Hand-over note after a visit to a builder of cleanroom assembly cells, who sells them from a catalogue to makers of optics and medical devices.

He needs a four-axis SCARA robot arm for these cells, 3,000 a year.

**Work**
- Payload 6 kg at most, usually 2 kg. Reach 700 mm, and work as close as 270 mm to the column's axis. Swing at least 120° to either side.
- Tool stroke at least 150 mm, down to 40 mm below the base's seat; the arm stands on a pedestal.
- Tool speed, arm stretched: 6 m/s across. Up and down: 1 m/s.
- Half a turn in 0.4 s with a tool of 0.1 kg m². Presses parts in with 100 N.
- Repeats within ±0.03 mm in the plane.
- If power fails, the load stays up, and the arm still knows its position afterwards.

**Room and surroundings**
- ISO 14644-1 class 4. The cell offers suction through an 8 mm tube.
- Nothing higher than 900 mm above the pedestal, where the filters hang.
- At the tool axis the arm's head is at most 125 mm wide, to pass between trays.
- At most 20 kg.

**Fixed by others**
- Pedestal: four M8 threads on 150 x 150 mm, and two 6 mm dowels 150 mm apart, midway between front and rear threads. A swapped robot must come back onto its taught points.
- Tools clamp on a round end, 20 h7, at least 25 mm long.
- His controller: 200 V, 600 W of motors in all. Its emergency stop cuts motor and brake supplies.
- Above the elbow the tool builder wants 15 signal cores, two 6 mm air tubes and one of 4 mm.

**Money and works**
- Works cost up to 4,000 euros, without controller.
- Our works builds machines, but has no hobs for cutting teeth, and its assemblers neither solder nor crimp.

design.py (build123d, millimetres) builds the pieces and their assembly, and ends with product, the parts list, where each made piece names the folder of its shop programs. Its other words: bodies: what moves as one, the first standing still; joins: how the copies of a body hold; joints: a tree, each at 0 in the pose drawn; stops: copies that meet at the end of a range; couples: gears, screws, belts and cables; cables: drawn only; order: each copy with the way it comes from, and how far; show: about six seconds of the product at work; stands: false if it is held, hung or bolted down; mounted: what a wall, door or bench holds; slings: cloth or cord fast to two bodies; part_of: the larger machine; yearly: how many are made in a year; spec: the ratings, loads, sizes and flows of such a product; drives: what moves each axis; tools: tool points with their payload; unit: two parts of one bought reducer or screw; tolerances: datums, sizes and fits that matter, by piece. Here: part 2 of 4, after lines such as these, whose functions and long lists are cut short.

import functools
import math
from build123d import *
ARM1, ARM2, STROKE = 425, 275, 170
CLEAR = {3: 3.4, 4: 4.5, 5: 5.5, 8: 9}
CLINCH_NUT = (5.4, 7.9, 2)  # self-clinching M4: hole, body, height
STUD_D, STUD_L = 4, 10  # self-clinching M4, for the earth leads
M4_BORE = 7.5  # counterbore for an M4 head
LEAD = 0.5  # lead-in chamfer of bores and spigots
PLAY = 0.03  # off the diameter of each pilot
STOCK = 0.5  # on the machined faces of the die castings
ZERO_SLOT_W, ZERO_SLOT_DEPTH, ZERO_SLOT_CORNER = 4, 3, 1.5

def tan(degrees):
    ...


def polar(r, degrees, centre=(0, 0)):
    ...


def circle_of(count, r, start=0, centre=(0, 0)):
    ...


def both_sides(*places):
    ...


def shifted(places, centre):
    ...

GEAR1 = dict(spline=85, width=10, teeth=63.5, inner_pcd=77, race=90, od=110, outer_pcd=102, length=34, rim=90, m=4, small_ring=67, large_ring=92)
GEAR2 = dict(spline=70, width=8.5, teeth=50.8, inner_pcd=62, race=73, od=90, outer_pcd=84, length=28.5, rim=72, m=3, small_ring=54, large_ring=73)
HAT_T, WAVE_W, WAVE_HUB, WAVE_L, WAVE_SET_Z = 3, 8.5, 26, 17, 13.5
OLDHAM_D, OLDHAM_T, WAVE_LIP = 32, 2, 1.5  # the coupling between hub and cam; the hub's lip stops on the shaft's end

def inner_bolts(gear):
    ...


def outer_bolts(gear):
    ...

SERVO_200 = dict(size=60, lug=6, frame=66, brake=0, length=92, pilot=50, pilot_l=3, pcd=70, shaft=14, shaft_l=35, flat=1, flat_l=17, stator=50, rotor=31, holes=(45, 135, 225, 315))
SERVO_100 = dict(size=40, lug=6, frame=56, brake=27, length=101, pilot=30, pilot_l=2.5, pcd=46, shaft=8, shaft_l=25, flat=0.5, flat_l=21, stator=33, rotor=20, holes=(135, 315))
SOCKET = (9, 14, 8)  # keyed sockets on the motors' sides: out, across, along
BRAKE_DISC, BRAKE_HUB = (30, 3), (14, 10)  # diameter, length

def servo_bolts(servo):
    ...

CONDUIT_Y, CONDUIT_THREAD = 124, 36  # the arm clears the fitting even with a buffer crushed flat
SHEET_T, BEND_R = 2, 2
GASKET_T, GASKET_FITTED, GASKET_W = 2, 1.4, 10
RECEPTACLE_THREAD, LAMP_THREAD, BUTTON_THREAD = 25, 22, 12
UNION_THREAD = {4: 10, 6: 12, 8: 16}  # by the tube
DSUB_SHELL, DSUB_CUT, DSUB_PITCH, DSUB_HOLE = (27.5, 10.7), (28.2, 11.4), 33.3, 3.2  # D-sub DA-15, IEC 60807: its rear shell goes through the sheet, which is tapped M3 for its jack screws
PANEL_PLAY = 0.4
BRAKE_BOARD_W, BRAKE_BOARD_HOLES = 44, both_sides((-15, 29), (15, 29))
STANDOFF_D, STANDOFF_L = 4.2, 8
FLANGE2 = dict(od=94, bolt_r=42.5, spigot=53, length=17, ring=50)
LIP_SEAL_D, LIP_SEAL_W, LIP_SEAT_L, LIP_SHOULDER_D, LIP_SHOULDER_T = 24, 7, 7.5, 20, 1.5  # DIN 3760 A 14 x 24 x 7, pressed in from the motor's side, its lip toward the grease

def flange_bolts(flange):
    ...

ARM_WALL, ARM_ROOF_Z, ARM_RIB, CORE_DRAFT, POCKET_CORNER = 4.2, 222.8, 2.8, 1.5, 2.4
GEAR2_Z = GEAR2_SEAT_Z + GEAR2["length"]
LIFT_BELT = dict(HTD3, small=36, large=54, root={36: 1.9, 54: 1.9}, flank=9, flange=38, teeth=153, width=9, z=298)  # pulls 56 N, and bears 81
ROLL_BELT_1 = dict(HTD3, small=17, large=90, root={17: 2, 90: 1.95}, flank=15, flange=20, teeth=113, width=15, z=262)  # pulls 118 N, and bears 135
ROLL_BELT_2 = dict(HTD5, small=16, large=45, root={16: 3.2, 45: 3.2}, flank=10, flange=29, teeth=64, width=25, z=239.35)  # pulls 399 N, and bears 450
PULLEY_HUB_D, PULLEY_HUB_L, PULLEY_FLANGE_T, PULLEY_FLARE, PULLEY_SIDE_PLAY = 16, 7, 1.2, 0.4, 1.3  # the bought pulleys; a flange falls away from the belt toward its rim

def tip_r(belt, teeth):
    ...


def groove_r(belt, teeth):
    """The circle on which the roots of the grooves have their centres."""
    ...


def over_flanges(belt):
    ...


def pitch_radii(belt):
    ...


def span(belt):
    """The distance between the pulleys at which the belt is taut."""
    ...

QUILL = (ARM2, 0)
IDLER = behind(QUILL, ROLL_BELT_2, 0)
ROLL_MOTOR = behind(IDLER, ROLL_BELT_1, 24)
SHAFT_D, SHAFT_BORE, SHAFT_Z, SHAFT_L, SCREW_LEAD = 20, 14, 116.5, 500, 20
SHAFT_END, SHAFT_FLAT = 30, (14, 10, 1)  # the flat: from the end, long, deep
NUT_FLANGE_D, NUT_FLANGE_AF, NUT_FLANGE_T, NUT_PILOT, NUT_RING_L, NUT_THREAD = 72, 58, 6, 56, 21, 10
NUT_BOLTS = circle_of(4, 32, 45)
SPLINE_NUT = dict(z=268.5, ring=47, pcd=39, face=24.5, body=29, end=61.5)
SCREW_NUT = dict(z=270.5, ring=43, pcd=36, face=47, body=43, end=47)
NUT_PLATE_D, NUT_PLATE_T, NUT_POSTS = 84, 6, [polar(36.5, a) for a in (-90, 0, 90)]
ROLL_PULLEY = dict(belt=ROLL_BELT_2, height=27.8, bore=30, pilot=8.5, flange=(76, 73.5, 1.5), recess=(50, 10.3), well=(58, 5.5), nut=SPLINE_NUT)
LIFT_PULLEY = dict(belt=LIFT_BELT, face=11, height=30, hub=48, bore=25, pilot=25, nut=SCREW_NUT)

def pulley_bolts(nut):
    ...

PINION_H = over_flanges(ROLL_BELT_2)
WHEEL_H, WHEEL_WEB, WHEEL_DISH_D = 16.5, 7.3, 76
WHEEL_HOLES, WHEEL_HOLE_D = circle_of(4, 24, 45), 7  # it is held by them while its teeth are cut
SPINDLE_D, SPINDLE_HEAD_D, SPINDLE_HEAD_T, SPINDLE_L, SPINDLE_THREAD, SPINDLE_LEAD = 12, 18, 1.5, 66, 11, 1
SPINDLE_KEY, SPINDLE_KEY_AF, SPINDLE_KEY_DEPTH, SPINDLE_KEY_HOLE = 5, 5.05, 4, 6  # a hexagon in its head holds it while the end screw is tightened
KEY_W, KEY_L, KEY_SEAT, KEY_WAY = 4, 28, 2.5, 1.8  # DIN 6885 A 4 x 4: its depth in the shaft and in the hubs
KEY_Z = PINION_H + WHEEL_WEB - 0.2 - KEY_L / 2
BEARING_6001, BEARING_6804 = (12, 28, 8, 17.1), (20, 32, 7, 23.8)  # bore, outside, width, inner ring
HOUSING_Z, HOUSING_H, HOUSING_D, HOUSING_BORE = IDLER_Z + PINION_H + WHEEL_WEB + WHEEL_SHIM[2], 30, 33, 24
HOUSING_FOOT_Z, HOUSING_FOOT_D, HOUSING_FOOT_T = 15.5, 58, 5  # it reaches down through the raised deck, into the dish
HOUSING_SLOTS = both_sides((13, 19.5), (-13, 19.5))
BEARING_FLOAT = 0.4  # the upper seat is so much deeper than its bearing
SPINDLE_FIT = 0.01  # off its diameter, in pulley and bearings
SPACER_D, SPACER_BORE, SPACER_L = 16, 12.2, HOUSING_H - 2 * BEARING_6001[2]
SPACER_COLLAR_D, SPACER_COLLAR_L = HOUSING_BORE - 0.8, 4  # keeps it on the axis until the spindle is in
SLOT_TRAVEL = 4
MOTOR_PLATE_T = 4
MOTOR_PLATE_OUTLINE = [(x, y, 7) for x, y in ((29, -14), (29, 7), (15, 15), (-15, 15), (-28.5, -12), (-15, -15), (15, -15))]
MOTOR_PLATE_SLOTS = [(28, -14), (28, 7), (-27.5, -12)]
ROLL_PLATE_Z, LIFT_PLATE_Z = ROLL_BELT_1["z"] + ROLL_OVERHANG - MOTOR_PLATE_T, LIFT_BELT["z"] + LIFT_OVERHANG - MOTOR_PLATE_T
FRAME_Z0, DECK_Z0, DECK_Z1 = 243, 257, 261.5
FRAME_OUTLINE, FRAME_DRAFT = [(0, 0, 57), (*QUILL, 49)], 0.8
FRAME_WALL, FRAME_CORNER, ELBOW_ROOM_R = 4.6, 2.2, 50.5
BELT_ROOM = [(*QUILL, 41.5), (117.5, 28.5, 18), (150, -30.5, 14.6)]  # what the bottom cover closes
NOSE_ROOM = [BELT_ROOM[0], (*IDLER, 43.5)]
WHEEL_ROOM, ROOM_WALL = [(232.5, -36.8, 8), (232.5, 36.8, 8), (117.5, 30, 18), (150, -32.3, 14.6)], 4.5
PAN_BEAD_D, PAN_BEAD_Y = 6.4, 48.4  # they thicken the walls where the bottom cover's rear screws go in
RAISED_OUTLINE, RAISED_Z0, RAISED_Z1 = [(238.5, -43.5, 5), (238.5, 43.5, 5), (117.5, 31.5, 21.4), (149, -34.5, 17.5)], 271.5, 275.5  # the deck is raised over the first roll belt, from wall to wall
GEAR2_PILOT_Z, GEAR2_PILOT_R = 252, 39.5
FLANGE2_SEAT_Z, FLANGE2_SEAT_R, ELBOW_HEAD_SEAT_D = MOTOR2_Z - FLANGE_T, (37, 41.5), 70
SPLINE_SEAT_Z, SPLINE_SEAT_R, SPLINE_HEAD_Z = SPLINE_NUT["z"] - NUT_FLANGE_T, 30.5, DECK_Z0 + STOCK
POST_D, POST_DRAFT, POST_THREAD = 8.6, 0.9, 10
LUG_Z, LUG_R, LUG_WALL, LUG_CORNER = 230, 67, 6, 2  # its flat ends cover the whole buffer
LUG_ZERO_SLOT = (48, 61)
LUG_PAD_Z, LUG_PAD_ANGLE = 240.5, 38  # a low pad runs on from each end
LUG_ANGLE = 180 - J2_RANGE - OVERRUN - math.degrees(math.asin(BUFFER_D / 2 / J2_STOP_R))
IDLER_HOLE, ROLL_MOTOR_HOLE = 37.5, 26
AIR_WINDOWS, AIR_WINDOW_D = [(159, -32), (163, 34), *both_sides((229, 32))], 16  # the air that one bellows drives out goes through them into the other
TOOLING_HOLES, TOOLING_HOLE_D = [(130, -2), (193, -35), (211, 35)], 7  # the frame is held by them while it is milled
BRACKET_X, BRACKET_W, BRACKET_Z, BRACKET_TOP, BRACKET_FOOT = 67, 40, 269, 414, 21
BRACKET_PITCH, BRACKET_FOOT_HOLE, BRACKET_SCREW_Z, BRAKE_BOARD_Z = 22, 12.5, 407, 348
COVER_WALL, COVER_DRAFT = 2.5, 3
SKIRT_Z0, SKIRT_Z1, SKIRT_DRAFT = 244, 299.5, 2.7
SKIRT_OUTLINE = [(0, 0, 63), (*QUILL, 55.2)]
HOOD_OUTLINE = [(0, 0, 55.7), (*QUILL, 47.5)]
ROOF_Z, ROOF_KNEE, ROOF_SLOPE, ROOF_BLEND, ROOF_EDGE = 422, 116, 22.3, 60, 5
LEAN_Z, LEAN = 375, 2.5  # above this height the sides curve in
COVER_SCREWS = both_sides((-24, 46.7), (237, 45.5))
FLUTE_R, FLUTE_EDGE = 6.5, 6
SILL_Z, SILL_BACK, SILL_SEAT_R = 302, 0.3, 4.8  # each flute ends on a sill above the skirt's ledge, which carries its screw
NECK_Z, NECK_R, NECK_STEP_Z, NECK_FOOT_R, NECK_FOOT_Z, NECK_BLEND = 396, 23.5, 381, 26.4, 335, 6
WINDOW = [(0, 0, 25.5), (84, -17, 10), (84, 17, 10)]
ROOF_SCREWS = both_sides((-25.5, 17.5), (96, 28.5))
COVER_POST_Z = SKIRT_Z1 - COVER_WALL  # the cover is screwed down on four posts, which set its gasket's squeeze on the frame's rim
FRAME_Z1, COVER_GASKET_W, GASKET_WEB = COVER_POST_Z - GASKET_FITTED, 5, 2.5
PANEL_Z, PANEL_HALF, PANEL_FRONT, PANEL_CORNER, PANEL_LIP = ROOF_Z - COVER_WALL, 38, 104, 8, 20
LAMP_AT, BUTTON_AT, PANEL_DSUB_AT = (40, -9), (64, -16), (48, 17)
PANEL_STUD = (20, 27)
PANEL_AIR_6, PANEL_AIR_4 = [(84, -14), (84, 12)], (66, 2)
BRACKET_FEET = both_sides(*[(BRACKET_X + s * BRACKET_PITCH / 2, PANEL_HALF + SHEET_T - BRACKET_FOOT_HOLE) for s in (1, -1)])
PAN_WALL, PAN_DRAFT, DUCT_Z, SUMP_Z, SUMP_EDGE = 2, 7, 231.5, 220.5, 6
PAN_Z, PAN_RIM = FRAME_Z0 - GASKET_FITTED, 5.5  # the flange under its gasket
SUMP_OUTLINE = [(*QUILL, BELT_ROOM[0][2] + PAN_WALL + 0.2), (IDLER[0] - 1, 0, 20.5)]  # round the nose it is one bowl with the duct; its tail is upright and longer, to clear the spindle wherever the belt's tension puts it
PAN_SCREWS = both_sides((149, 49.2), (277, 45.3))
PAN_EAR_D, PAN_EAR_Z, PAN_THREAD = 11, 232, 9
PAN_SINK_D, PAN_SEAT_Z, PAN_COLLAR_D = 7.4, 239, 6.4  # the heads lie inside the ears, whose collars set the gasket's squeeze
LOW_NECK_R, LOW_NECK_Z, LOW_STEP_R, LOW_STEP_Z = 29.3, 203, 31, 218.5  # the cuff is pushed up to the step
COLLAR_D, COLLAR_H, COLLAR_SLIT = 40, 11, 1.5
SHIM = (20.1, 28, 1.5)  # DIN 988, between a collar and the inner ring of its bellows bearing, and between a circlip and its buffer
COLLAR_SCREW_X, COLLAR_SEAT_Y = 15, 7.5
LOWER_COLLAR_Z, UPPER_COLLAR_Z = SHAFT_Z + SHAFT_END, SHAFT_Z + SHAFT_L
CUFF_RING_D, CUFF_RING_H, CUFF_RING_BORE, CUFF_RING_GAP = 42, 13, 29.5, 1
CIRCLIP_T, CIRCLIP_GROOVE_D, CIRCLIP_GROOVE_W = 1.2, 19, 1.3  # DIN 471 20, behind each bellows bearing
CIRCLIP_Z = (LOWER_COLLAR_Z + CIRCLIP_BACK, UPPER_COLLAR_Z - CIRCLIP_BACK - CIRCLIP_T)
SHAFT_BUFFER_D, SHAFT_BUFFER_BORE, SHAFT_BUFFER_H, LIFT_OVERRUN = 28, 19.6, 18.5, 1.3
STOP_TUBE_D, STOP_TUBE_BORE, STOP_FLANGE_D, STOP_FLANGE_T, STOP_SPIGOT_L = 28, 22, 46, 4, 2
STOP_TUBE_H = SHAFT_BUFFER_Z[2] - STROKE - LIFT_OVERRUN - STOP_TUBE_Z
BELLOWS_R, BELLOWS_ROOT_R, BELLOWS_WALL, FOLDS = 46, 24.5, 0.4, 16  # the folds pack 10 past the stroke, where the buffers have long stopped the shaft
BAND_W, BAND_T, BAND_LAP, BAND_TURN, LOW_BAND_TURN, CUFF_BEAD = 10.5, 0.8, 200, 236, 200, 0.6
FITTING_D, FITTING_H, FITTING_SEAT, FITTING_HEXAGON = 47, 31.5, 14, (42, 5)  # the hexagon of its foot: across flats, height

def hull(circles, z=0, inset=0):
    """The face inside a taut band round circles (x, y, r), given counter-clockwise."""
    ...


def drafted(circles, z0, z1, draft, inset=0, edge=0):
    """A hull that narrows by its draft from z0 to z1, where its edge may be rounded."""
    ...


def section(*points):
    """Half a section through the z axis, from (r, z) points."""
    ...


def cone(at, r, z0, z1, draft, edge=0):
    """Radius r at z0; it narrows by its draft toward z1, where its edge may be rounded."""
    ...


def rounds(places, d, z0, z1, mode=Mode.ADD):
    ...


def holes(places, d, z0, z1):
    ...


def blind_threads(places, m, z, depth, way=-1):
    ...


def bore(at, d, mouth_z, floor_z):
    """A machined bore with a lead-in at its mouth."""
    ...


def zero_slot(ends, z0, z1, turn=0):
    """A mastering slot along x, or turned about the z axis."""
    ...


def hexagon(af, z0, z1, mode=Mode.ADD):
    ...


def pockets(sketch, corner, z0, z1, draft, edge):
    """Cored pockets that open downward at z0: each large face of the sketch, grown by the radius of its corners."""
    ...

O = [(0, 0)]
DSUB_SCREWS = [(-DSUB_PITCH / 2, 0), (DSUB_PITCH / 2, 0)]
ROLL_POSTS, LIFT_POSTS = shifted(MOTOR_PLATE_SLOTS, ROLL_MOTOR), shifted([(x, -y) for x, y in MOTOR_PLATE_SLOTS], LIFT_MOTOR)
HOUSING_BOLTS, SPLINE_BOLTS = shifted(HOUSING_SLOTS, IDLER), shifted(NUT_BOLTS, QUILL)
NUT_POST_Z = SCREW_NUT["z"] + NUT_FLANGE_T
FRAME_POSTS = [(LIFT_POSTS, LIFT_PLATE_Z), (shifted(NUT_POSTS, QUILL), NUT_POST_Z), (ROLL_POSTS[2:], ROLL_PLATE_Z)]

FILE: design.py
FRAME_BOSSES = [(BRACKET_FEET, BRACKET_Z), (ROLL_POSTS[:2], ROLL_PLATE_Z), (HOUSING_BOLTS, HOUSING_Z + HOUSING_FOOT_Z)]
FRAME_PADS = FRAME_POSTS + FRAME_BOSSES


def post(at, z0, z1):
    return cone(at, POST_D / 2, z1, z0, -POST_DRAFT if z1 - z0 > 15 else -3)


def frame_pockets():
    """Under the deck, between the elbow and the belts."""
    with BuildSketch() as plan:
        add(hull(FRAME_OUTLINE, inset=ARM_WALL + FRAME_CORNER))
        Circle(ELBOW_ROOM_R + ARM_RIB + FRAME_CORNER, mode=Mode.SUBTRACT)
        add(hull(BELT_ROOM, inset=-ROOM_WALL - FRAME_CORNER), mode=Mode.SUBTRACT)
        Rectangle(2 * ARM2, ARM_RIB + 2 * FRAME_CORNER, mode=Mode.SUBTRACT)
    return pockets(plan.sketch, FRAME_CORNER, FRAME_Z0, DECK_Z0, 2.5, 1.2)


def under_deck(sketch, z):
    """A sketch cast downward from the deck to z, with draft."""
    face = sketch.face()
    return Solid.extrude_taper((face if face.normal_at().Z < 0 else -face).translate((0, 0, DECK_Z0 + 1)), (0, 0, z - DECK_Z0 - 1), 1)


def stop_lug():
    """An arc under the frame, whose two flat ends meet the buffer on the first arm."""
    inside, sector = ELBOW_ROOM_R + 1, [(0, 0), polar(2 * LUG_R, -LUG_ANGLE), polar(2 * LUG_R, LUG_ANGLE)]
    with BuildSketch() as hollow:
        Polygon(*shifted(sector, (LUG_WALL / math.sin(math.radians(LUG_ANGLE)), 0)), align=None)
        Circle(inside + LUG_WALL, mode=Mode.SUBTRACT)
    with BuildSketch() as lug:
        Polygon(*sector, align=None)
        Circle(LUG_R, mode=Mode.INTERSECT)
        Circle(inside, mode=Mode.SUBTRACT)
        add(hollow.sketch, mode=Mode.SUBTRACT)
        fillet(lug.vertices(), LUG_CORNER)
    with BuildSketch() as pad:
        SlotArc(Edge.make_circle(inside + LUG_WALL / 2, start_angle=-LUG_PAD_ANGLE, end_angle=LUG_PAD_ANGLE), LUG_WALL - 1.4)
    return [under_deck(lug.sketch, LUG_Z), under_deck(pad.sketch, LUG_PAD_Z)]


def deck_openings():
    """Cored through the deck, each from the upper face to the lower."""
    plain = [(IDLER, IDLER_HOLE), (ROLL_MOTOR, ROLL_MOTOR_HOLE), *[(at, AIR_WINDOW_D) for at in AIR_WINDOWS], *[(at, TOOLING_HOLE_D) for at in TOOLING_HOLES]]
    return [cone((0, 0), FLANGE2["spigot"] / 2 - STOCK, DECK_Z1 + STOCK, GEAR2_Z - STOCK, 3.5), cone(QUILL, NUT_PILOT / 2 - STOCK, SPLINE_SEAT_Z + STOCK, DECK_Z0, 3.2),
            *[cone(at, d / 2, RAISED_Z1, RAISED_Z0, 4.5) for at, d in plain]]


@functools.cache
def forearm_frame_casting():
    low = DECK_Z1 - 1
    with BuildPart() as frame:
        add(drafted(FRAME_OUTLINE, FRAME_Z0, FRAME_Z1, FRAME_DRAFT))
        add(drafted(FRAME_OUTLINE, FRAME_Z1, DECK_Z1, CORE_DRAFT, inset=FRAME_WALL, edge=1.5), mode=Mode.SUBTRACT)
        add(drafted(RAISED_OUTLINE, low, RAISED_Z1, 2.5, edge=1.5))
        add([post(at, FRAME_Z0, COVER_POST_Z) for at in COVER_SCREWS])
        add([post(at, low, z + STOCK) for places, z in [*FRAME_PADS, (SPLINE_BOLTS, SPLINE_SEAT_Z)] for at in places])
        add([drafted([(ARM2 + x, y, 2.4), (ARM2 + x * 1.2, y * 1.2, 2.4)], low, NUT_POST_Z - 2, CORE_DRAFT) for x, y in NUT_POSTS])  # ties to the wall
        add(cone((0, 0), FLANGE2_SEAT_R[1] + 0.4, low, FLANGE2_SEAT_Z + STOCK, 4))
        add(cone((0, 0), FLANGE2_SEAT_R[0], FLANGE2_SEAT_Z + STOCK, DECK_Z1 + STOCK, 4), mode=Mode.SUBTRACT)
        add([post(at, low, FLANGE2_SEAT_Z + STOCK) for at in flange_bolts(FLANGE2)])
        add(cone(QUILL, SPLINE_SEAT_R, low, SPLINE_SEAT_Z + STOCK, 4))
        add(frame_pockets(), mode=Mode.SUBTRACT)
        add(cone((0, 0), ELBOW_ROOM_R, FRAME_Z0, DECK_Z0, 2.5, 1.2), mode=Mode.SUBTRACT)
        add([drafted(NOSE_ROOM, FRAME_Z0, DECK_Z0, 2.5, edge=1.2), drafted(WHEEL_ROOM, FRAME_Z0, RAISED_Z0, CORE_DRAFT, edge=1.2)], mode=Mode.SUBTRACT)
        add([cone(at, PAN_BEAD_D / 2, FRAME_Z0, RAISED_Z0 + 1, -0.5) for at in both_sides((PAN_SCREWS[0][0], PAN_BEAD_Y))])
        add(stop_lug())
        add(cone((0, 0), GEAR2_PILOT_R, DECK_Z0 + 1, GEAR2_PILOT_Z, 4))
        add(cone((0, 0), GEAR2["spline"] / 2 - STOCK, GEAR2_PILOT_Z, GEAR2_Z - STOCK, 4), mode=Mode.SUBTRACT)
        add(deck_openings(), mode=Mode.SUBTRACT)
    return frame.part


def make_forearm_frame():
    with BuildPart() as frame:
        add(forearm_frame_casting())
        bore((0, 0), GEAR2["spline"] + PLAY, GEAR2_PILOT_Z, GEAR2_Z)
        holes(O, ELBOW_HEAD_SEAT_D, DECK_Z1, DECK_Z1 + 1)
        bore((0, 0), FLANGE2["spigot"], DECK_Z1, GEAR2_PILOT_Z)
        holes(inner_bolts(GEAR2), CLEAR[3], GEAR2_Z, DECK_Z1)
        zero_slot(LUG_ZERO_SLOT, LUG_Z, LUG_Z + ZERO_SLOT_DEPTH)
        holes(O, 2 * FLANGE2["bolt_r"] + POST_D + 0.6, FLANGE2_SEAT_Z, FLANGE2_SEAT_Z + 1)
        holes(flange_bolts(FLANGE2), 4, DECK_Z0 - 1, FLANGE2_SEAT_Z)
        holes([QUILL], 2 * SPLINE_SEAT_R + 1, SPLINE_SEAT_Z, SPLINE_SEAT_Z + 1)
        for z0 in (SPLINE_SEAT_Z, SPLINE_HEAD_Z - 1):
            holes(SPLINE_BOLTS, POST_D + 1, z0, z0 + 1)
        bore(QUILL, NUT_PILOT + PLAY, SPLINE_SEAT_Z, SPLINE_HEAD_Z - 1)
        holes(SPLINE_BOLTS, CLEAR[4], SPLINE_HEAD_Z, SPLINE_SEAT_Z)
        for places, z in FRAME_PADS:
            holes(places, POST_D + 1, z, z + 1)
        for places, z in FRAME_POSTS:
            blind_threads(places, 4, z, POST_THREAD)
        for places, z in FRAME_BOSSES:
            holes(places, 4, DECK_Z0 - 1, z)
        blind_threads(COVER_SCREWS, 4, COVER_POST_Z, POST_THREAD)
        blind_threads(PAN_SCREWS, 3, FRAME_Z0, PAN_THREAD, 1)
    return frame.part


# ======================================================================== Lift and roll drives

def motor_plate_blank():
    with BuildSketch() as blank:
        add(hull(MOTOR_PLATE_OUTLINE))
        Circle((SERVO_100["pilot"] + 0.3) / 2, mode=Mode.SUBTRACT)
        with Locations(*MOTOR_PLATE_SLOTS):
            SlotCenterToCenter(SLOT_TRAVEL, CLEAR[4], mode=Mode.SUBTRACT)
    return blank.sketch


MOTOR_PLATE_THREADS = [(-x, y) for x, y in servo_bolts(SERVO_100)]  # the motor stands on its face


def make_motor_plate():
    with BuildPart() as plate:
        extrude(motor_plate_blank(), MOTOR_PLATE_T, dir=(0, 0, 1))
        holes(MOTOR_PLATE_THREADS, 4, 0, MOTOR_PLATE_T)
    return plate.part


def make_nut_plate():
    """It is piloted on the screw nut, and floats on its posts: the shaft centres it before it is tightened."""
    r = NUT_PLATE_D / 2
    with BuildPart() as plate:
        revolve(section((0, 0), (r - LEAD, 0), (r, LEAD), (r, NUT_PLATE_T - LEAD), (r - LEAD, NUT_PLATE_T), (0, NUT_PLATE_T)), Axis.Z)
        bore((0, 0), NUT_PILOT + PLAY, 0, NUT_PLATE_T)
        holes(NUT_BOLTS + NUT_POSTS, CLEAR[4], 0, NUT_PLATE_T)
    return plate.part


def toothed(belt, teeth, z0, z1, flank=0):
    root = belt["root"][teeth] / 2
    with BuildSketch(Plane.XY.offset(z0)) as rim:
        Circle(tip_r(belt, teeth))
        with PolarLocations(groove_r(belt, teeth), teeth):
            if flank:
                add(hull([(0, 0, root), (belt["depth"], 0, root + belt["depth"] * math.sin(math.radians(flank)))]), mode=Mode.SUBTRACT)
            else:
                Circle(root, mode=Mode.SUBTRACT)
        fillet(rim.vertices().filter_by(lambda v: math.hypot(v.X, v.Y) > tip_r(belt, teeth) - 0.01), belt["tip"])
    extrude(rim.sketch, z1 - z0, dir=(0, 0, 1))


def nut_holes(pulley):
    holes(O, pulley["bore"], 0, pulley["height"])
    holes(pulley_bolts(pulley["nut"]), CLEAR[4], 0, pulley["height"])


def make_roll_pulley():
    """Its flange carries the belt's weight; it is pushed up into the belt, which hangs on the pinion."""
    belt, height, (rim, flat, t), (well, depth) = (ROLL_PULLEY[key] for key in ("belt", "height", "flange", "well"))
    with BuildPart() as pulley:
        revolve(section((0, 0), (rim / 2, 0), (rim / 2, t - PULLEY_FLARE), (flat / 2, t), (0, t)), Axis.Z)
        toothed(belt, belt["large"], t, height)
        nut_holes(ROLL_PULLEY)
        holes(O, ROLL_PULLEY["recess"][0], 0, ROLL_PULLEY["recess"][1])
        holes(O, well, height - depth, height)
        bore((0, 0), SPLINE_NUT["ring"] + PLAY, height - depth, height - ROLL_PULLEY["pilot"])
    return pulley.part


def make_lift_pulley():
    """A cup over the screw nut."""
    with BuildPart() as pulley:
        toothed(LIFT_BELT, LIFT_BELT["large"], 0, LIFT_PULLEY["face"])
        rounds(O, LIFT_PULLEY["hub"], LIFT_PULLEY["face"], LIFT_PULLEY["height"])
        nut_holes(LIFT_PULLEY)
        bore((0, 0), SCREW_NUT["ring"] + PLAY, 0, LIFT_PULLEY["pilot"])
    return pulley.part


def make_stop_tube():
    """It stands on the lift pulley and takes the upper buffer's blow into the screw nut; z = 0 is its flange's underside."""
    r, inside, spigot, flange = STOP_TUBE_D / 2, STOP_TUBE_BORE / 2, (LIFT_PULLEY["bore"] - PLAY) / 2, STOP_FLANGE_D / 2
    with BuildPart() as tube:
        revolve(section((inside, -STOP_SPIGOT_L), (spigot - LEAD, -STOP_SPIGOT_L), (spigot, LEAD - STOP_SPIGOT_L), (spigot, 0), (flange, 0), (flange, STOP_FLANGE_T), (r, STOP_FLANGE_T),
                        (r, STOP_TUBE_H - LEAD), (r - LEAD, STOP_TUBE_H), (inside, STOP_TUBE_H)), Axis.Z)
        holes(pulley_bolts(SCREW_NUT), CLEAR[4], 0, STOP_FLANGE_T)
    return tube.part


def keyed_bore(height):
    holes(O, SPINDLE_D, 0, height)
    Box(SPINDLE_D / 2 + KEY_WAY, KEY_W, height, align=(Align.MIN, Align.CENTER, Align.MIN), mode=Mode.SUBTRACT)


def make_intermediate_pulley():
    with BuildPart() as pulley:
        toothed(ROLL_BELT_1, ROLL_BELT_1["large"], 0, WHEEL_H)
        holes(O, WHEEL_DISH_D, WHEEL_WEB, WHEEL_H)
        holes(WHEEL_HOLES, WHEEL_HOLE_D, 0, WHEEL_WEB)
        keyed_bore(WHEEL_WEB)
    return pulley.part


def key_plan():
    """On the floor of the spindle's key seat, which faces +y."""
    with BuildSketch(Plane((0, SPINDLE_D / 2 - KEY_SEAT, 0), (-1, 0, 0), (0, 1, 0))) as plan:
        with Locations((0, KEY_Z)):
            SlotOverall(KEY_L, KEY_W, rotation=90)
    return plan.sketch


def make_spindle():
    """Its end screw clamps pinion, pulley and inner rings against its head; z = 0 is under the pinion."""
    r, head, end = (SPINDLE_D - SPINDLE_FIT) / 2, SPINDLE_HEAD_D / 2, -SPINDLE_HEAD_T
    with BuildPart() as spindle:
        revolve(section((0, end), (head, end), (head, 0), (r, 0), (r, SPINDLE_L - SPINDLE_LEAD), (r - SPINDLE_LEAD, SPINDLE_L), (0, SPINDLE_L)), Axis.Z)
        extrude(key_plan(), KEY_W, mode=Mode.SUBTRACT)
        blind_threads(O, 5, SPINDLE_L, SPINDLE_THREAD)
        holes(O, SPINDLE_KEY, end, end + SPINDLE_KEY_HOLE)
        hexagon(SPINDLE_KEY_AF, end, end + SPINDLE_KEY_DEPTH, Mode.SUBTRACT)
    return spindle.part


def make_bearing_spacer():
    with BuildPart() as spacer:
        rounds(O, SPACER_D, 0, SPACER_L)
        rounds(O, SPACER_COLLAR_D, (SPACER_L - SPACER_COLLAR_L) / 2, (SPACER_L + SPACER_COLLAR_L) / 2)
        holes(O, SPACER_BORE, 0, SPACER_L)
    return spacer.part


def make_bearing_housing():
    """The lower outer ring is bonded in against its shoulder and locates the spindle; the upper one floats, so the spindle's screw clamps only the inner rings."""
    seat, width = BEARING_6001[1] + PLAY, BEARING_6001[2]
    with BuildPart() as housing:
        rounds(O, HOUSING_D, 0, HOUSING_H)
        rounds(O, HOUSING_FOOT_D, HOUSING_FOOT_Z, HOUSING_FOOT_Z + HOUSING_FOOT_T)
        holes(O, HOUSING_BORE, 0, HOUSING_H)
        bore((0, 0), seat, 0, width)
        bore((0, 0), seat, HOUSING_H, HOUSING_H - width - BEARING_FLOAT)
        with BuildSketch(Plane.XY.offset(HOUSING_FOOT_Z)):
            with Locations(*HOUSING_SLOTS):
                SlotCenterToCenter(SLOT_TRAVEL - 1, CLEAR[4])
        extrude(amount=HOUSING_FOOT_T, mode=Mode.SUBTRACT)
    return housing.part


# ======================================================================== Shaft fittings

def make_stop_collar():
    r = COLLAR_D / 2
    with BuildPart() as collar:
        revolve(section((0, 0), (r - LEAD, 0), (r, LEAD), (r, COLLAR_H - LEAD), (r - LEAD, COLLAR_H), (0, COLLAR_H)), Axis.Z)
        bore((0, 0), SHAFT_D + PLAY, COLLAR_H, -1)
        with Locations((r, 0, COLLAR_H / 2)):
            Box(2 * r, COLLAR_SLIT, 2 * COLLAR_H, mode=Mode.SUBTRACT)
        for d, y0, y1 in ((M4_BORE, COLLAR_SEAT_Y, r), (CLEAR[4], 0, r), (4, -r, 0)):
            with BuildSketch(Plane.XZ.offset(-y1)):
                with Locations((COLLAR_SCREW_X, COLLAR_H / 2)):
                    Circle(d / 2)
            extrude(amount=y1 - y0, mode=Mode.SUBTRACT)
    return collar.part


def make_shaft_buffer():
    """A urethane sleeve, stretched over the shaft."""
    with BuildPart() as buffer:
        rounds(O, SHAFT_BUFFER_D, 0, SHAFT_BUFFER_H)
        holes(O, SHAFT_BUFFER_BORE, 0, SHAFT_BUFFER_H)
    return buffer.part


CUFF_SEAT = SHIM[2] - CUFF_RING_GAP + BEARING_6804[2]


def make_bellows_ring():
    """z = 0 is the face toward the collar; the bearing is bonded in with retaining compound."""
    r = CUFF_RING_D / 2
    with BuildPart() as ring:
        revolve(section((CUFF_RING_BORE / 2, 0), (r - LEAD, 0), (r, LEAD), (r, CUFF_RING_H - LEAD), (r - LEAD, CUFF_RING_H), (CUFF_RING_BORE / 2, CUFF_RING_H)), Axis.Z)
        bore((0, 0), BEARING_6804[1] + PLAY, 0, CUFF_SEAT)
    return ring.part


# ======================================================================== Covers and user panel

def hood_section(z, wall):
    """The hood's outline at a height, with the four flutes that lead to its screws."""
    inset = wall + (z - SKIRT_Z1) * tan(COVER_DRAFT) + LEAN * (max(z - LEAN_Z, 0) / (ROOF_Z - LEAN_Z)) ** 2
    with BuildSketch() as plan:
        add(hull(HOOD_OUTLINE, inset=inset))
        with Locations(*COVER_SCREWS):
            Circle(FLUTE_R + wall + (z - SKIRT_Z1) * tan(1.2), mode=Mode.SUBTRACT)
        fillet([v for v in plan.vertices() if min(math.dist((v.X, v.Y), at) for at in COVER_SCREWS) < 2 * FLUTE_R], FLUTE_EDGE - wall)
    return plan.sketch.face().outer_wire().translate((0, 0, z))


def roof(wall):
    """All that lies under the roof: level over the motors, falling toward the nose."""
    with BuildSketch(Plane.XZ) as side:
        knee, top = ROOF_KNEE - wall * tan(ROOF_SLOPE / 2), ROOF_Z - wall
        Polygon((-100, SKIRT_Z0), (2 * ARM2 - 200, SKIRT_Z0), (2 * ARM2 - 200, top - (2 * ARM2 - 200 - knee) * tan(ROOF_SLOPE)), (knee, top), (-100, top), align=None)
        fillet(side.vertices().sort_by_distance((knee, top))[0], ROOF_BLEND - wall)
    return Solid.extrude(side.sketch.face().translate((0, -100, 0)), (0, 200, 0))


@functools.cache
def top_cover_body(wall):
    """The cover's skin, or what lies a wall inside it."""
    heights = [SKIRT_Z1 - 4 + k * (ROOF_Z + 6 - SKIRT_Z1) / 6 for k in range(7)]
    with BuildPart() as body:
        add(Solid.make_loft([hood_section(z, wall) for z in heights]))
        add(roof(wall), mode=Mode.INTERSECT)
        fillet([e for e in body.edges() if e.bounding_box().min.Z > SKIRT_Z1 and e.bounding_box().size.Y < 70 + 30 * (e.geom_type != GeomType.LINE)], ROOF_EDGE - wall)
        add(cone(QUILL, NECK_FOOT_R - wall, NECK_FOOT_Z, NECK_STEP_Z - wall, 1.7))
        fillet([e for e in body.edges(Select.LAST) if e.bounding_box().size.Z > 1 and e.geom_type != GeomType.LINE and e.bounding_box().size.Y < 2 * NECK_FOOT_R and abs(e.center().X - ARM2) < NECK_FOOT_R], NECK_BLEND + wall)
        add(cone(QUILL, NECK_R + 0.1 - wall, NECK_STEP_Z - wall, NECK_Z + bool(wall), 0.6))
        add(drafted(SKIRT_OUTLINE, SKIRT_Z0 - bool(wall), SKIRT_Z1 - wall, SKIRT_DRAFT, inset=wall, edge=max(2.8 - wall, 0.6)))
        if not wall:
            add([drafted(HOOD_OUTLINE, SKIRT_Z1 - 1, SILL_Z, COVER_DRAFT, inset=SILL_BACK), *[cone(at, SILL_SEAT_R, SKIRT_Z1 - 1, SILL_Z, COVER_DRAFT) for at in COVER_SCREWS]])
    return body.part


def top_cover_openings():
    """The window for the user panel, and the screw holes in roof and flutes."""
    return [drafted(WINDOW, ROOF_Z + 1, PANEL_Z, 3), *[cone(at, CLEAR[4] / 2 + 0.2, ROOF_Z + 1, PANEL_Z, 3) for at in ROOF_SCREWS], *[cone(at, CLEAR[4] / 2 + 0.3, SILL_Z + 1, COVER_POST_Z, 2) for at in COVER_SCREWS]]


def make_top_cover():
    with BuildPart() as cover:
        add(top_cover_body(0))
        add(top_cover_body(COVER_WALL), mode=Mode.SUBTRACT)
        add(top_cover_openings(), mode=Mode.SUBTRACT)
    return cover.part


def top_gasket_blank():
    """It lies on the frame's rim, and passes inside the four posts, which it hugs."""
    with BuildSketch() as blank:
        add(hull(FRAME_OUTLINE))
        add(hull(FRAME_OUTLINE, inset=COVER_GASKET_W), mode=Mode.SUBTRACT)
        with Locations(*COVER_SCREWS):
            Circle(POST_D / 2 + GASKET_WEB)
        add(hull(FRAME_OUTLINE), mode=Mode.INTERSECT)
        for x, y in COVER_SCREWS:
            outward = math.degrees(math.atan2(y, min(x, 0)))
            add(hull([(x, y, POST_D / 2), (*polar(POST_D, outward, (x, y)), POST_D / 2)]), mode=Mode.SUBTRACT)
    return blank.sketch

def make_top_cover_gasket():
    with BuildPart() as gasket:
        extrude(top_gasket_blank(), GASKET_T, dir=(0, 0, 1))
    return gasket.part


@functools.cache
def bottom_cover_body(wall):
    """A shallow duct under the first roll belt, a deeper sump under the second, and the neck for the bellows."""
    top = PAN_Z + bool(wall)
    with BuildPart() as body:
        add(drafted(BELT_ROOM, top, DUCT_Z + wall, PAN_DRAFT, inset=wall - PAN_WALL - (top - PAN_Z) * tan(PAN_DRAFT), edge=2.6 - wall))
        add(drafted(SUMP_OUTLINE, top, SUMP_Z + wall, PAN_DRAFT, inset=wall - (top - PAN_Z) * tan(PAN_DRAFT), edge=SUMP_EDGE - wall))
        add(cone(QUILL, LOW_NECK_R + 0.1 - wall, SUMP_Z + 3, LOW_NECK_Z - bool(wall), 0.6))
    return body.part


def bottom_cover_skin():
    with BuildPart() as skin:
        add(bottom_cover_body(0))
        add(drafted(BELT_ROOM, PAN_Z, PAN_Z - PAN_WALL, 3, inset=-PAN_RIM))
        add([cone(at, PAN_EAR_D / 2, PAN_Z, PAN_EAR_Z, 2) for at in PAN_SCREWS])
        add([cone(at, PAN_COLLAR_D / 2, PAN_Z, FRAME_Z0, 3) for at in PAN_SCREWS])
        add(drafted([(ARM2 + 30, 0, 1.3), (ARM2 + 41.8, 0, 1.3)], DUCT_Z + 4, SUMP_Z + 0.8, 2))  # rib on the nose
        add(cone(QUILL, LOW_STEP_R, SUMP_Z + 1, LOW_STEP_Z, 3))
        add([cone(at, PAN_SINK_D / 2, PAN_SEAT_Z, SUMP_Z, -1) for at in PAN_SCREWS], mode=Mode.SUBTRACT)  # they run on down the bowl as flutes
    return skin.part


def bottom_cover_hollows():
    """The room inside, into which the ears' walls bulge, and the screw holes."""
    with BuildPart() as room:
        add(bottom_cover_body(PAN_WALL))
        add([cone(at, PAN_SINK_D / 2 + 1.4, PAN_Z, SUMP_Z, -2) for at in PAN_SCREWS], mode=Mode.SUBTRACT)
    return [room.part, *[cone(at, CLEAR[3] / 2 + 0.2, FRAME_Z0, PAN_SEAT_Z, 1) for at in PAN_SCREWS]]


def make_bottom_cover():
    with BuildPart() as cover:
        add(bottom_cover_skin())
        add(bottom_cover_hollows(), mode=Mode.SUBTRACT)
    return cover.part


def bottom_gasket_blank():
    with BuildSketch() as blank:
        add(hull(BELT_ROOM, inset=-PAN_RIM))
        add(hull(BELT_ROOM), mode=Mode.SUBTRACT)
        with Locations(*PAN_SCREWS):
            Circle(PAN_EAR_D / 2)
            Circle(PAN_COLLAR_D / 2, mode=Mode.SUBTRACT)
    return blank.sketch


def make_bottom_cover_gasket():
    with BuildPart() as gasket:
        extrude(bottom_gasket_blank(), GASKET_T, dir=(0, 0, 1))
    return gasket.part


PANEL_ROUNDS = [((0, 0), CONDUIT_THREAD), (LAMP_AT, LAMP_THREAD), (BUTTON_AT, BUTTON_THREAD), (PANEL_AIR_4, UNION_THREAD[4]), *[(at, UNION_THREAD[6]) for at in PANEL_AIR_6]]
RELIEF = 2.5  # beside each lip
BRACKET_HOLES_X = (-BRACKET_PITCH / 2, BRACKET_PITCH / 2)


def user_panel_face():
    """The flat between the two lips' bends."""
    edge = PANEL_HALF - SHEET_T - BEND_R
    with BuildSketch() as face:
        add(hull([(0, 0, PANEL_HALF), *[(PANEL_FRONT - PANEL_CORNER, s * (PANEL_HALF - PANEL_CORNER), PANEL_CORNER) for s in (-1, 1)]]))
        with Locations(*both_sides((BRACKET_X, edge + 5))):
            Rectangle(BRACKET_W, 10, mode=Mode.SUBTRACT)
        with Locations(*both_sides(*[(BRACKET_X + s * (BRACKET_W + RELIEF) / 2, edge + 4) for s in (1, -1)])):
            Rectangle(RELIEF, 10, mode=Mode.SUBTRACT)
        for at, thread in PANEL_ROUNDS:
            with Locations(at):
                Circle((thread + PANEL_PLAY) / 2, mode=Mode.SUBTRACT)
        with Locations(PANEL_DSUB_AT):
            RectangleRounded(*DSUB_CUT, 2, mode=Mode.SUBTRACT)
    return face.sketch


def angle_section(a, b):
    """A bent strip across x: its outer corner at the origin, legs a along +y and b along +z."""
    with BuildSketch(Plane.YZ) as strip:
        Polygon((0, 0), (a, 0), (a, SHEET_T), (SHEET_T, SHEET_T), (SHEET_T, b), (0, b), align=None)
        fillet(strip.vertices().sort_by_distance((SHEET_T, SHEET_T))[0], BEND_R)
        fillet(strip.vertices().sort_by_distance((0, 0))[0], BEND_R + SHEET_T)
    return strip.sketch


def make_user_panel():
    """z = 0 is its upper face."""
    with BuildPart() as panel:
        extrude(user_panel_face(), SHEET_T, dir=(0, 0, -1))
        for side in (1, -1):
            lip = Plane((BRACKET_X, side * PANEL_HALF, 0), x_dir=(side, 0, 0), z_dir=(0, 0, -1)).from_local_coords(angle_section(SHEET_T + BEND_R + 1, PANEL_LIP))
            extrude(lip, BRACKET_W / 2, both=True)
        holes(ROOF_SCREWS, CLINCH_NUT[0], -SHEET_T, 0)
        holes([PANEL_STUD], STUD_D, -SHEET_T, 0)
        holes(shifted(DSUB_SCREWS, PANEL_DSUB_AT), 3, -SHEET_T, 0)
        with BuildSketch(Plane.XZ):
            with Locations(*[(BRACKET_X + x, BRACKET_SCREW_Z - PANEL_Z) for x in BRACKET_HOLES_X]):
                Circle(CLINCH_NUT[0] / 2)
        extrude(amount=PANEL_HALF, both=True, mode=Mode.SUBTRACT)
    return panel.part


def make_panel_bracket():
    """The outer corner of its foot lies on the x axis."""
    with BuildPart() as bracket:
        extrude(angle_section(BRACKET_FOOT, BRACKET_TOP - BRACKET_Z), BRACKET_W / 2, both=True)
        holes([(x, BRACKET_FOOT_HOLE) for x in BRACKET_HOLES_X], CLEAR[4], 0, SHEET_T)
        with BuildSketch(Plane.XZ):
            with Locations(*[(x, BRACKET_SCREW_Z - BRACKET_Z) for x in BRACKET_HOLES_X]):
                Circle(CLEAR[5] / 2)
            with Locations(*shifted(BRAKE_BOARD_HOLES, (0, BRAKE_BOARD_Z - BRACKET_Z))):
                Circle(STANDOFF_D / 2)
        extrude(amount=-SHEET_T, mode=Mode.SUBTRACT)
    return bracket.part

# ======================================================================== Bought: reducers, motors, brakes

def race_line(gear):
    """The vee in which the crossed rollers run, as (r, z) from the bottom up."""
    r, middle = gear["race"] / 2, (gear["width"] + gear["length"] - HAT_T) / 2
    return [(r, middle - 3), (r - 3, middle), (r, middle + 3)]


def circular_spline(gear):
    r, inside = gear["small_ring"] / 2, gear["teeth"] / 2 + 0.03
    with BuildPart() as spline:
        revolve(section((inside, 0), (gear["spline"] / 2 - 0.3, 0), (gear["spline"] / 2, 0.3), (gear["spline"] / 2, gear["width"]), (inside, gear["width"])), Axis.Z)
        for z, way in ((0, 1), (gear["width"], -1))[:2 if gear is GEAR1 else 1]:  # O-ring grooves
            revolve(section((r - 0.1, z), (r + 1.4, z), (r + 1.4, z + way * 0.75), (r - 0.1, z + way * 0.75)), Axis.Z, mode=Mode.SUBTRACT)
        holes(inner_bolts(gear), gear["m"] + 0.5, 0, gear["width"])
    return spline.part


def inner_race(gear):
    r, inside, z0, z1 = gear["race"] / 2 - 0.03, gear["teeth"] / 2 + 1, gear["width"], gear["length"] - HAT_T - 1
    with BuildPart() as race:
        revolve(section((inside, z0), (r, z0), *[(2 * gear["race"] / 2 - x - 0.03, z) for x, z in race_line(gear)], (r, z1), (inside, z1)), Axis.Z)
        holes(inner_bolts(gear), gear["m"], z0, z1)
    return race.part


def outer_race(gear):
    r, inside, z0, z1 = gear["od"] / 2, gear["race"] / 2, gear["width"] + 1.5, gear["length"] - HAT_T
    with BuildPart() as race:
        revolve(section((inside, z0), (r - 0.3, z0), (r, z0 + 0.3), (r, z1), (inside, z1), *[(gear["race"] - x, z) for x, z in race_line(gear)[::-1]]), Axis.Z)
        holes(outer_bolts(gear), gear["m"], z0, z1)
    return race.part


def flexspline(gear):
    r, rim, z, top = gear["teeth"] / 2, gear["rim"] / 2, gear["length"] - HAT_T, gear["length"]
    with BuildPart() as hat:
        revolve(section((r - 0.7, 0.5), (r, 0.5), (r, z), (gear["od"] / 2, z), (gear["od"] / 2, top - 0.3), (gear["od"] / 2 - 0.3, top), (rim, top), (rim, z + 0.6), (r - 0.7, z + 0.6)), Axis.Z)
        holes(outer_bolts(gear), gear["m"] + 0.5, z, top)
    return hat.part


def cross_holes(d, z, reach):
    """For two set screws, along x and along y."""
    for way in ((1, 0, 0), (0, 1, 0)):
        add(Solid.make_cylinder(d / 2, reach, Plane((0, 0, z), z_dir=way)), mode=Mode.SUBTRACT)


def wave_generator(gear):
    """The cam floats on its hub through an Oldham coupling, so the mesh centres it and not the motor's pilots; the coupling's slots aren't drawn"""
    r, hub, shaft, ring = gear["teeth"] / 2 - 0.73, WAVE_HUB / 2, SERVO_200["shaft"] / 2 + 0.005, OLDHAM_D / 2
    with BuildPart() as wave:
        revolve(section((shaft, 0.5), (r - 6, 0.5), (r - 6, 2), (r - 2, 2), (r - 2, 0.5), (r, 0.5), (r, WAVE_W), (r - 2, WAVE_W), (r - 2, WAVE_W - 1.5), (r - 6, WAVE_W - 1.5), (r - 6, WAVE_W),
                        (ring, WAVE_W), (ring, WAVE_W + OLDHAM_T), (hub, WAVE_W + OLDHAM_T), (hub, WAVE_L + WAVE_LIP), (shaft - 2, WAVE_L + WAVE_LIP), (shaft - 2, WAVE_L), (shaft, WAVE_L)), Axis.Z)
        cross_holes(4, WAVE_SET_Z, hub + 1)
    return wave.part


def o_ring(inside, cord):
    with BuildPart() as ring:
        Torus((inside + cord) / 2, cord / 2)
    return ring.part


def make_lip_seal():
    """z = 0 is its back, toward the motor; the lip is drawn as it sits on the shaft."""
    r, w = SERVO_200["shaft"] / 2, LIP_SEAL_W
    h = LIP_SEAL_D / 2 - r
    ring = [(0.93, 0), (1, 0.1), (1, 0.9), (0.93, 1), (0.76, 1), (0.72, 0.95), (0.72, 0.28)]
    lip = [(0.3, 0.28), (0.25, 0.42), (0.3, 0.56), (0.3, 0.76), (0.36, 0.8), (0.36, 0.88), (0.3, 0.95), (0.23, 0.95), (0, 0.72), (0.205, 0.28), (0.22, 0)]
    with BuildPart() as seal:
        revolve(section(*[(r + a * h, b * w) for a, b in ring], *[(r + a * w, b * w) for a, b in lip]), Axis.Z)
        with Locations((0, 0, 0.66 * w)):
            Torus(r + 0.34 * w, 0.07 * w)  # the garter spring
    return seal.part


def power_socket(servo):
    """The middle of the socket's mouth, on the motor's +x side; it has the brake's two pins too."""
    return servo["size"] / 2 + SOCKET[0], 0, SOCKET[2] / 2 - servo["frame"] - servo["brake"]


def resolver_socket(servo):
    return servo["size"] / 2 + SOCKET[0], 0, 9 - servo["length"]


def socket_block(mouth):
    x, y, z = mouth
    with Locations((x - SOCKET[0] / 2 - 2, y, z)):
        Box(SOCKET[0] + 4, *SOCKET[1:])
    with Locations((x, y, z)):
        Box(6, SOCKET[1] - 3, SOCKET[2] - 3, mode=Mode.SUBTRACT)


def servo_frame(servo):
    half, bolt, stack = servo["size"] / 2, servo["pcd"] / 2, (4 - servo["frame"], -10)
    with BuildPart() as frame:
        with BuildSketch():
            Rectangle(2 * half, 2 * half)
            Circle(bolt + 5, mode=Mode.INTERSECT)
        extrude(amount=-servo["frame"])
        with BuildSketch(Plane.XY.offset(-servo["lug"])):  # the corners are cut away for the screws
            with PolarLocations(bolt + 6, 4, 45):
                Rectangle(20.6, 2 * half)
        extrude(amount=-servo["frame"], mode=Mode.SUBTRACT)
        rounds(O, servo["pilot"], 0, servo["pilot_l"])
        if not servo["brake"]:
            socket_block(power_socket(servo))
        holes(O, servo["stator"], *stack)
        holes(O, servo["shaft"] + 0.04, -servo["frame"], servo["pilot_l"])
        holes(servo_bolts(servo), CLEAR[4], -servo["lug"], 0)
    return frame.part


def servo_stator(servo):
    with BuildPart() as stator:
        rounds(O, servo["stator"], 5 - servo["frame"], -11)
        holes(O, servo["rotor"] + 1, 5 - servo["frame"], -11)
    return stator.part


def servo_resolver(servo):
    back = -servo["frame"] - servo["brake"]
    with BuildPart() as cap:
        add(cone((0, 0), servo["size"] / 2 - 1, back, -servo["length"], 1, 2))
        socket_block(resolver_socket(servo))
        holes(O, servo["rotor"] + 1, back, 6 - servo["length"])
    return cap.part


def servo_rotor(servo):
    r, end = servo["shaft"] / 2, servo["shaft_l"]
    with BuildPart() as rotor:
        revolve(section((0, 8 - servo["length"]), (r, 8 - servo["length"]), (r, end - LEAD), (r - LEAD, end), (0, end)), Axis.Z)
        rounds(O, servo["rotor"], 4.1 - servo["frame"], -10.1)
        rounds(O, servo["rotor"] - 2, 10 - servo["length"], -servo["frame"] - servo["brake"] - 4)  # the resolver's rotor
        with Locations((2 * r - servo["flat"], 0, end)):
            Box(2 * r, 2 * r, 2 * servo["flat_l"], mode=Mode.SUBTRACT)
    return rotor.part


def make_brake_coil():
    """The small motor's brake section, between its frame and its resolver."""
    size, front, back = SERVO_100["size"], -SERVO_100["frame"], -SERVO_100["frame"] - SERVO_100["brake"]
    with BuildPart() as brake:
        with BuildSketch(Plane.XY.offset(front)):
            Rectangle(size, size)
            with PolarLocations(SERVO_100["pcd"] / 2 + 6, 4, 45):
                Rectangle(20.6, size, mode=Mode.SUBTRACT)
        extrude(amount=back - front)
        socket_block(power_socket(SERVO_100))
        holes(O, BRAKE_HUB[0] + 1, front, back)
        holes(O, BRAKE_DISC[0] + 1, front - 2.97, front - 3.03 - BRAKE_DISC[1])
    return brake.part


def make_brake_disc():
    front = -SERVO_100["frame"]
    with BuildPart() as disc:
        rounds(O, BRAKE_HUB[0], front - 1, front - 1 - BRAKE_HUB[1])
        rounds(O, BRAKE_DISC[0], front - 3, front - 3 - BRAKE_DISC[1])
        holes(O, SERVO_100["shaft"], front, front - SERVO_100["brake"])
    return disc.part


# ======================================================================== Bought: pulleys, belts, ball screw spline, bearings

def flanged_teeth(belt, z0):
    z1, rim, tip = z0 + over_flanges(belt), belt["flange"] / 2, tip_r(belt, belt["small"]) + belt["land"]
    for z, way in ((z0, 1), (z1, -1)):
        revolve(section((0, z), (rim, z), (rim, z + way * (PULLEY_FLANGE_T - PULLEY_FLARE)), (tip, z + way * PULLEY_FLANGE_T), (0, z + way * PULLEY_FLANGE_T)), Axis.Z)
    toothed(belt, belt["small"], z0 + PULLEY_FLANGE_T, z1 - PULLEY_FLANGE_T, belt["flank"])


def motor_pulley(belt):
    """z = 0 is the hub's end."""
    with BuildPart() as pulley:
        rounds(O, PULLEY_HUB_D, 0, PULLEY_HUB_L)
        flanged_teeth(belt, PULLEY_HUB_L)
        holes(O, SERVO_100["shaft"] + 0.01, 0, PULLEY_HUB_L + over_flanges(belt))
        cross_holes(3, PULLEY_HUB_L / 2, PULLEY_HUB_D)
    return pulley.part


def make_roll_pinion():
    with BuildPart() as pinion:
        flanged_teeth(ROLL_BELT_2, 0)
        keyed_bore(PINION_H)
    return pinion.part


def make_parallel_key():
    with BuildPart() as key:
        extrude(key_plan(), KEY_W)
    return key.part


def belt_point(belt, s, h):
    """s along the pitch line, clockwise from the top of the small pulley at the origin; h outside it."""
    (r1, r2), c = pitch_radii(belt), span(belt)
    a = math.asin((r1 - r2) / c)
    run, wrap = c * math.cos(a), r2 * (math.pi - 2 * a)
    s %= belt["teeth"] * belt["pitch"]
    if s < run:
        return (r1 + h) * math.sin(a) + s * math.cos(a), (r1 + h) * math.cos(a) - s * math.sin(a)
    if s < run + wrap:
        return polar(r2 + h, 90 - math.degrees(a + (s - run) / r2), (c, 0))
    s -= run + wrap
    if s < run:
        return c + (r2 + h) * math.sin(a) - s * math.cos(a), -(r2 + h) * math.cos(a) - s * math.sin(a)
    return polar(r1 + h, math.degrees(a - (s - run) / r1) - 90)


def mesh(belt, small_at, large_at, large_turn):
    """The belt's direction, the place of its first tooth, and the turn of the small pulley that puts the teeth into both."""
    (r1, r2), c = pitch_radii(belt), span(belt)
    a, way = math.asin((r1 - r2) / c), math.degrees(math.atan2(large_at[1] - small_at[1], large_at[0] - small_at[0]))
    first = (c * math.cos(a) + r2 * (math.pi / 2 - a - math.radians(large_turn - way))) % belt["pitch"]
    return way, first, (way + 90 - math.degrees(a + first / r1)) % (360 / belt["small"])


def timing_belt(belt, first):
    (r1, r2), c = pitch_radii(belt), span(belt)
    tooth = [(-u, h) for u, h in belt["tooth"]] + belt["tooth"][::-1]
    inside = [belt_point(belt, first + k * belt["pitch"] + u, 0.02 - belt["land"] - h) for k in range(belt["teeth"]) for u, h in tooth]
    with BuildPart() as part:
        back = hull([(0, 0, r1 + belt["back"]), (c, 0, r2 + belt["back"])]).outer_wire()
        extrude(Face(back, [Wire.make_polygon(inside)]), belt["width"] / 2, dir=(0, 0, 1), both=True)
    return part.part


def make_shaft():
    """Hollow, with one helical and three straight ball grooves that run out at the top; z = 0 is the tool end."""
    r, turns = SHAFT_D / 2, 22
    plain = SHAFT_L - turns * SCREW_LEAD
    lower, upper = CIRCLIP_Z[0] - SHAFT_Z, CIRCLIP_Z[1] + CIRCLIP_T - CIRCLIP_GROOVE_W - SHAFT_Z
    groove = lambda z: section((CIRCLIP_GROOVE_D / 2, z), (r + 1, z), (r + 1, z + CIRCLIP_GROOVE_W), (CIRCLIP_GROOVE_D / 2, z + CIRCLIP_GROOVE_W))
    with BuildSketch() as land:
        Circle(r)
        with Locations((r + 2.2, 0)):
            Circle(3.4, mode=Mode.SUBTRACT)
        Circle(SHAFT_BORE / 2, mode=Mode.SUBTRACT)
    with BuildPart() as turn:
        add(Solid.extrude_linear_with_rotation(land.sketch.face(), (0, 0, 0), (0, 0, SCREW_LEAD), 360))
        holes(circle_of(3, r + 0.9, 60), 3.2, -1, SCREW_LEAD + 1)
    with BuildPart() as tool_end:
        revolve(section((SHAFT_BORE / 2, 0), (r - LEAD, 0), (r, LEAD), (r, plain), (SHAFT_BORE / 2, plain)), Axis.Z)
        revolve(groove(lower), Axis.Z, mode=Mode.SUBTRACT)
        with Locations((2 * r - SHAFT_FLAT[2], 0, SHAFT_FLAT[0] + SHAFT_FLAT[1] / 2)):
            Box(2 * r, 2 * r, SHAFT_FLAT[1], mode=Mode.SUBTRACT)
        add(Solid.make_cone(0, 2, 2, Plane((0, 1.5 - r, 15), z_dir=(0, -1, 0))), mode=Mode.SUBTRACT)  # the conical mark for a tool's set screw
    with BuildPart() as shaft:
        add(tool_end.part.fuse(*[turn.part.translate((0, 0, plain + k * SCREW_LEAD)) for k in range(turns)], glue=True), clean=False)
        for cut in (groove(upper), section((r - LEAD - 0.3, SHAFT_L + 0.3), (r + 0.3, SHAFT_L - LEAD - 0.3), (r + 0.3, SHAFT_L + 0.3))):
            add(Solid.revolve(cut, 360, Axis.Z), mode=Mode.SUBTRACT, clean=False)
    return shaft.part


def make_circlip():
    """DIN 471 20, sprung into its groove."""
    inner, back, lug, gap = CIRCLIP_GROOVE_D / 2, 2.6, 4, 3.6
    across = (gap + lug) / 2
    with BuildPart() as ring:
        with BuildSketch():
            with Locations((0, 0.2 * back)):
                Circle(inner + 0.8 * back)
            with Locations((-across, -0.6 * inner), (across, -0.6 * inner)):
                Rectangle(lug, inner + lug, align=(Align.CENTER, Align.MAX))
            Circle(inner + lug, mode=Mode.INTERSECT)
            Circle(inner, mode=Mode.SUBTRACT)
            Rectangle(gap, inner + 2 * lug, align=(Align.CENTER, Align.MAX), mode=Mode.SUBTRACT)
            with Locations(*[(x, -math.sqrt((inner + lug / 2) ** 2 - x ** 2)) for x in (-across, across)]):
                Circle(1, mode=Mode.SUBTRACT)  # for the pliers
        extrude(amount=CIRCLIP_T)
    return ring.part


NUT_RACE = [(0, 7.5), (1.5, 9), (1.5, 12), (0, 13.5)]  # the nuts' own angular contact bearings


def nut_housing(nut):
    r = nut["ring"] / 2 + 0.03
    with BuildPart() as housing:
        revolve(section((r, 0), (NUT_FLANGE_D / 2, 0), (NUT_FLANGE_D / 2, NUT_FLANGE_T), (NUT_PILOT / 2, NUT_FLANGE_T), (NUT_PILOT / 2, NUT_RING_L - LEAD), (NUT_PILOT / 2 - LEAD, NUT_RING_L), (r, NUT_RING_L),
                        *[(r + x, z) for x, z in NUT_RACE[::-1]]), Axis.Z)
        Box(NUT_FLANGE_AF, NUT_FLANGE_AF, 2 * NUT_RING_L, mode=Mode.INTERSECT)
        holes(NUT_BOLTS, 4, 0, NUT_FLANGE_T)
    return housing.part


def ball_nut(nut):
    r, face = nut["ring"] / 2, nut["face"]
    with BuildPart() as part:
        revolve(section((0, 0), (r, 0), *[(r + x, z) for x, z in NUT_RACE], (r, face - LEAD), (r - LEAD, face), (0, face)), Axis.Z)
        if nut["end"] > face:
            rounds(O, nut["body"], face, nut["end"])
        holes(O, SHAFT_D + 0.06, 0, nut["end"])
        holes(pulley_bolts(nut), 4, face - NUT_THREAD, face)
    return part.part


def bearing_line(bearing):
    _, _, width, inner = bearing
    return [(inner / 2, 0), (inner / 2, width / 2 - 1), (inner / 2 + 0.8, width / 2), (inner / 2, width / 2 + 1), (inner / 2, width)]


def inner_ring(bearing):
    with BuildPart() as ring:
        revolve(section((bearing[0] / 2, 0), *bearing_line(bearing), (bearing[0] / 2, bearing[2])), Axis.Z)
    return ring.part


def outer_ring(bearing):
    _, outside, width, inner = bearing
    r, seal = outside / 2, outside / 2 - 1.6
    line = [(x + 0.03, min(max(z, 0.3), width - 0.3)) for x, z in bearing_line(bearing)]
    with BuildPart() as ring:
        revolve(section((r, 0), (seal, 0), (seal, 0.3), *line, (seal, width - 0.3), (seal, width), (r, width)), Axis.Z)
    return ring.part


# ======================================================================== Bought: bellows, conduit, panel parts

def bellows(r0, cuff0, length, r1, cuff1, band):
    """Sixteen folds of film from z = 0 to length, with a cuff below and one above; two beads keep the ring's band at its height."""
    pitch, t = length / FOLDS, BELLOWS_WALL
    roots = [(r0, 0), *[(BELLOWS_ROOT_R, k * pitch) for k in range(1, FOLDS)], (r1, length)]
    inside, outside = [(r0, -cuff0), (r0, t / 2)], [(r0 + t, -cuff0)]
    for (ra, za), (rb, zb) in zip(roots, roots[1:]):
        crest = (za + zb) / 2
        inside += [(BELLOWS_R - t, crest - 0.05), (BELLOWS_R - t, crest + 0.05), (rb, zb - t - 0.05), (rb, zb + t + 0.05)]
        outside += [(ra + t, za + 0.05), (BELLOWS_R, crest - t), (BELLOWS_R, crest + t), (rb + t, zb - 0.05)]
    inside[1], inside[-1] = (r0, t + 0.05), (r1, length + cuff1)
    with BuildPart() as part:
        revolve(section(*inside, (r1 + t, length + cuff1), *outside[::-1]), Axis.Z)
        r = CUFF_RING_D / 2 + t
        for z in (band - CUFF_BEAD, band + BAND_W):
            revolve(section((r - t / 2, z), (r + BAND_T, z), (r + BAND_T, z + CUFF_BEAD), (r - t / 2, z + CUFF_BEAD)), Axis.Z)
    return part.part


UPPER_RING_Z = UPPER_COLLAR_Z - COLLAR_H - CUFF_RING_GAP  # the rings' faces toward their collars
LOWER_RING_Z = LOWER_COLLAR_Z + COLLAR_H + CUFF_RING_GAP
UPPER_FOLDS_Z, LOWER_FOLDS_Z, CUFF_L = NECK_Z + 0.3, LOWER_RING_Z + CUFF_RING_H + 0.3, 13.3
RING_BAND_Z = (LOWER_RING_Z + CUFF_BEAD, UPPER_RING_Z - CUFF_BEAD - BAND_W)


def make_upper_bellows():
    return bellows(NECK_R, CUFF_L + 1, UPPER_RING_Z - CUFF_L - UPPER_FOLDS_Z, CUFF_RING_D / 2, CUFF_L, RING_BAND_Z[1] - UPPER_FOLDS_Z)


def make_lower_bellows():
    return bellows(CUFF_RING_D / 2, CUFF_L, LOW_NECK_Z - 0.3 - LOWER_FOLDS_Z, LOW_NECK_R, CUFF_L + 2, RING_BAND_Z[0] - LOWER_FOLDS_Z)


def band_clamp(r):
    """A worm-drive band round a cuff of radius r, from z = 0; its cross-recessed screw lies on +x, and its tail laps over it to the far side."""
    with BuildPart() as band:
        rounds(O, 2 * (r + BAND_T), 0, BAND_W)
        with BuildSketch(Plane.XZ):
            with Locations((r + 3.6, BAND_W / 2)):
                RectangleRounded(7, BAND_W - 0.5, 3.2)
        extrude(amount=6, both=True)
        add(Solid.make_cylinder(3, 4, Plane((r + 4, 6, BAND_W / 2), z_dir=(0, 1, 0))))
        with Locations((r + 4, 10, BAND_W / 2)):
            Box(1, 3, 4, mode=Mode.SUBTRACT)
            Box(4, 3, 1, mode=Mode.SUBTRACT)
        revolve(section((r, 0), (r + 2 * BAND_T, 0), (r + 2 * BAND_T, BAND_W), (r, BAND_W)), -Axis.Z, BAND_LAP)
        holes(O, 2 * r, 0, BAND_W)
    return band.part


FITTING_BEAD = [(17, 6), (17, 8), (18, 8), (18, 11), (17, 11), (17, FITTING_SEAT - 1.5)]
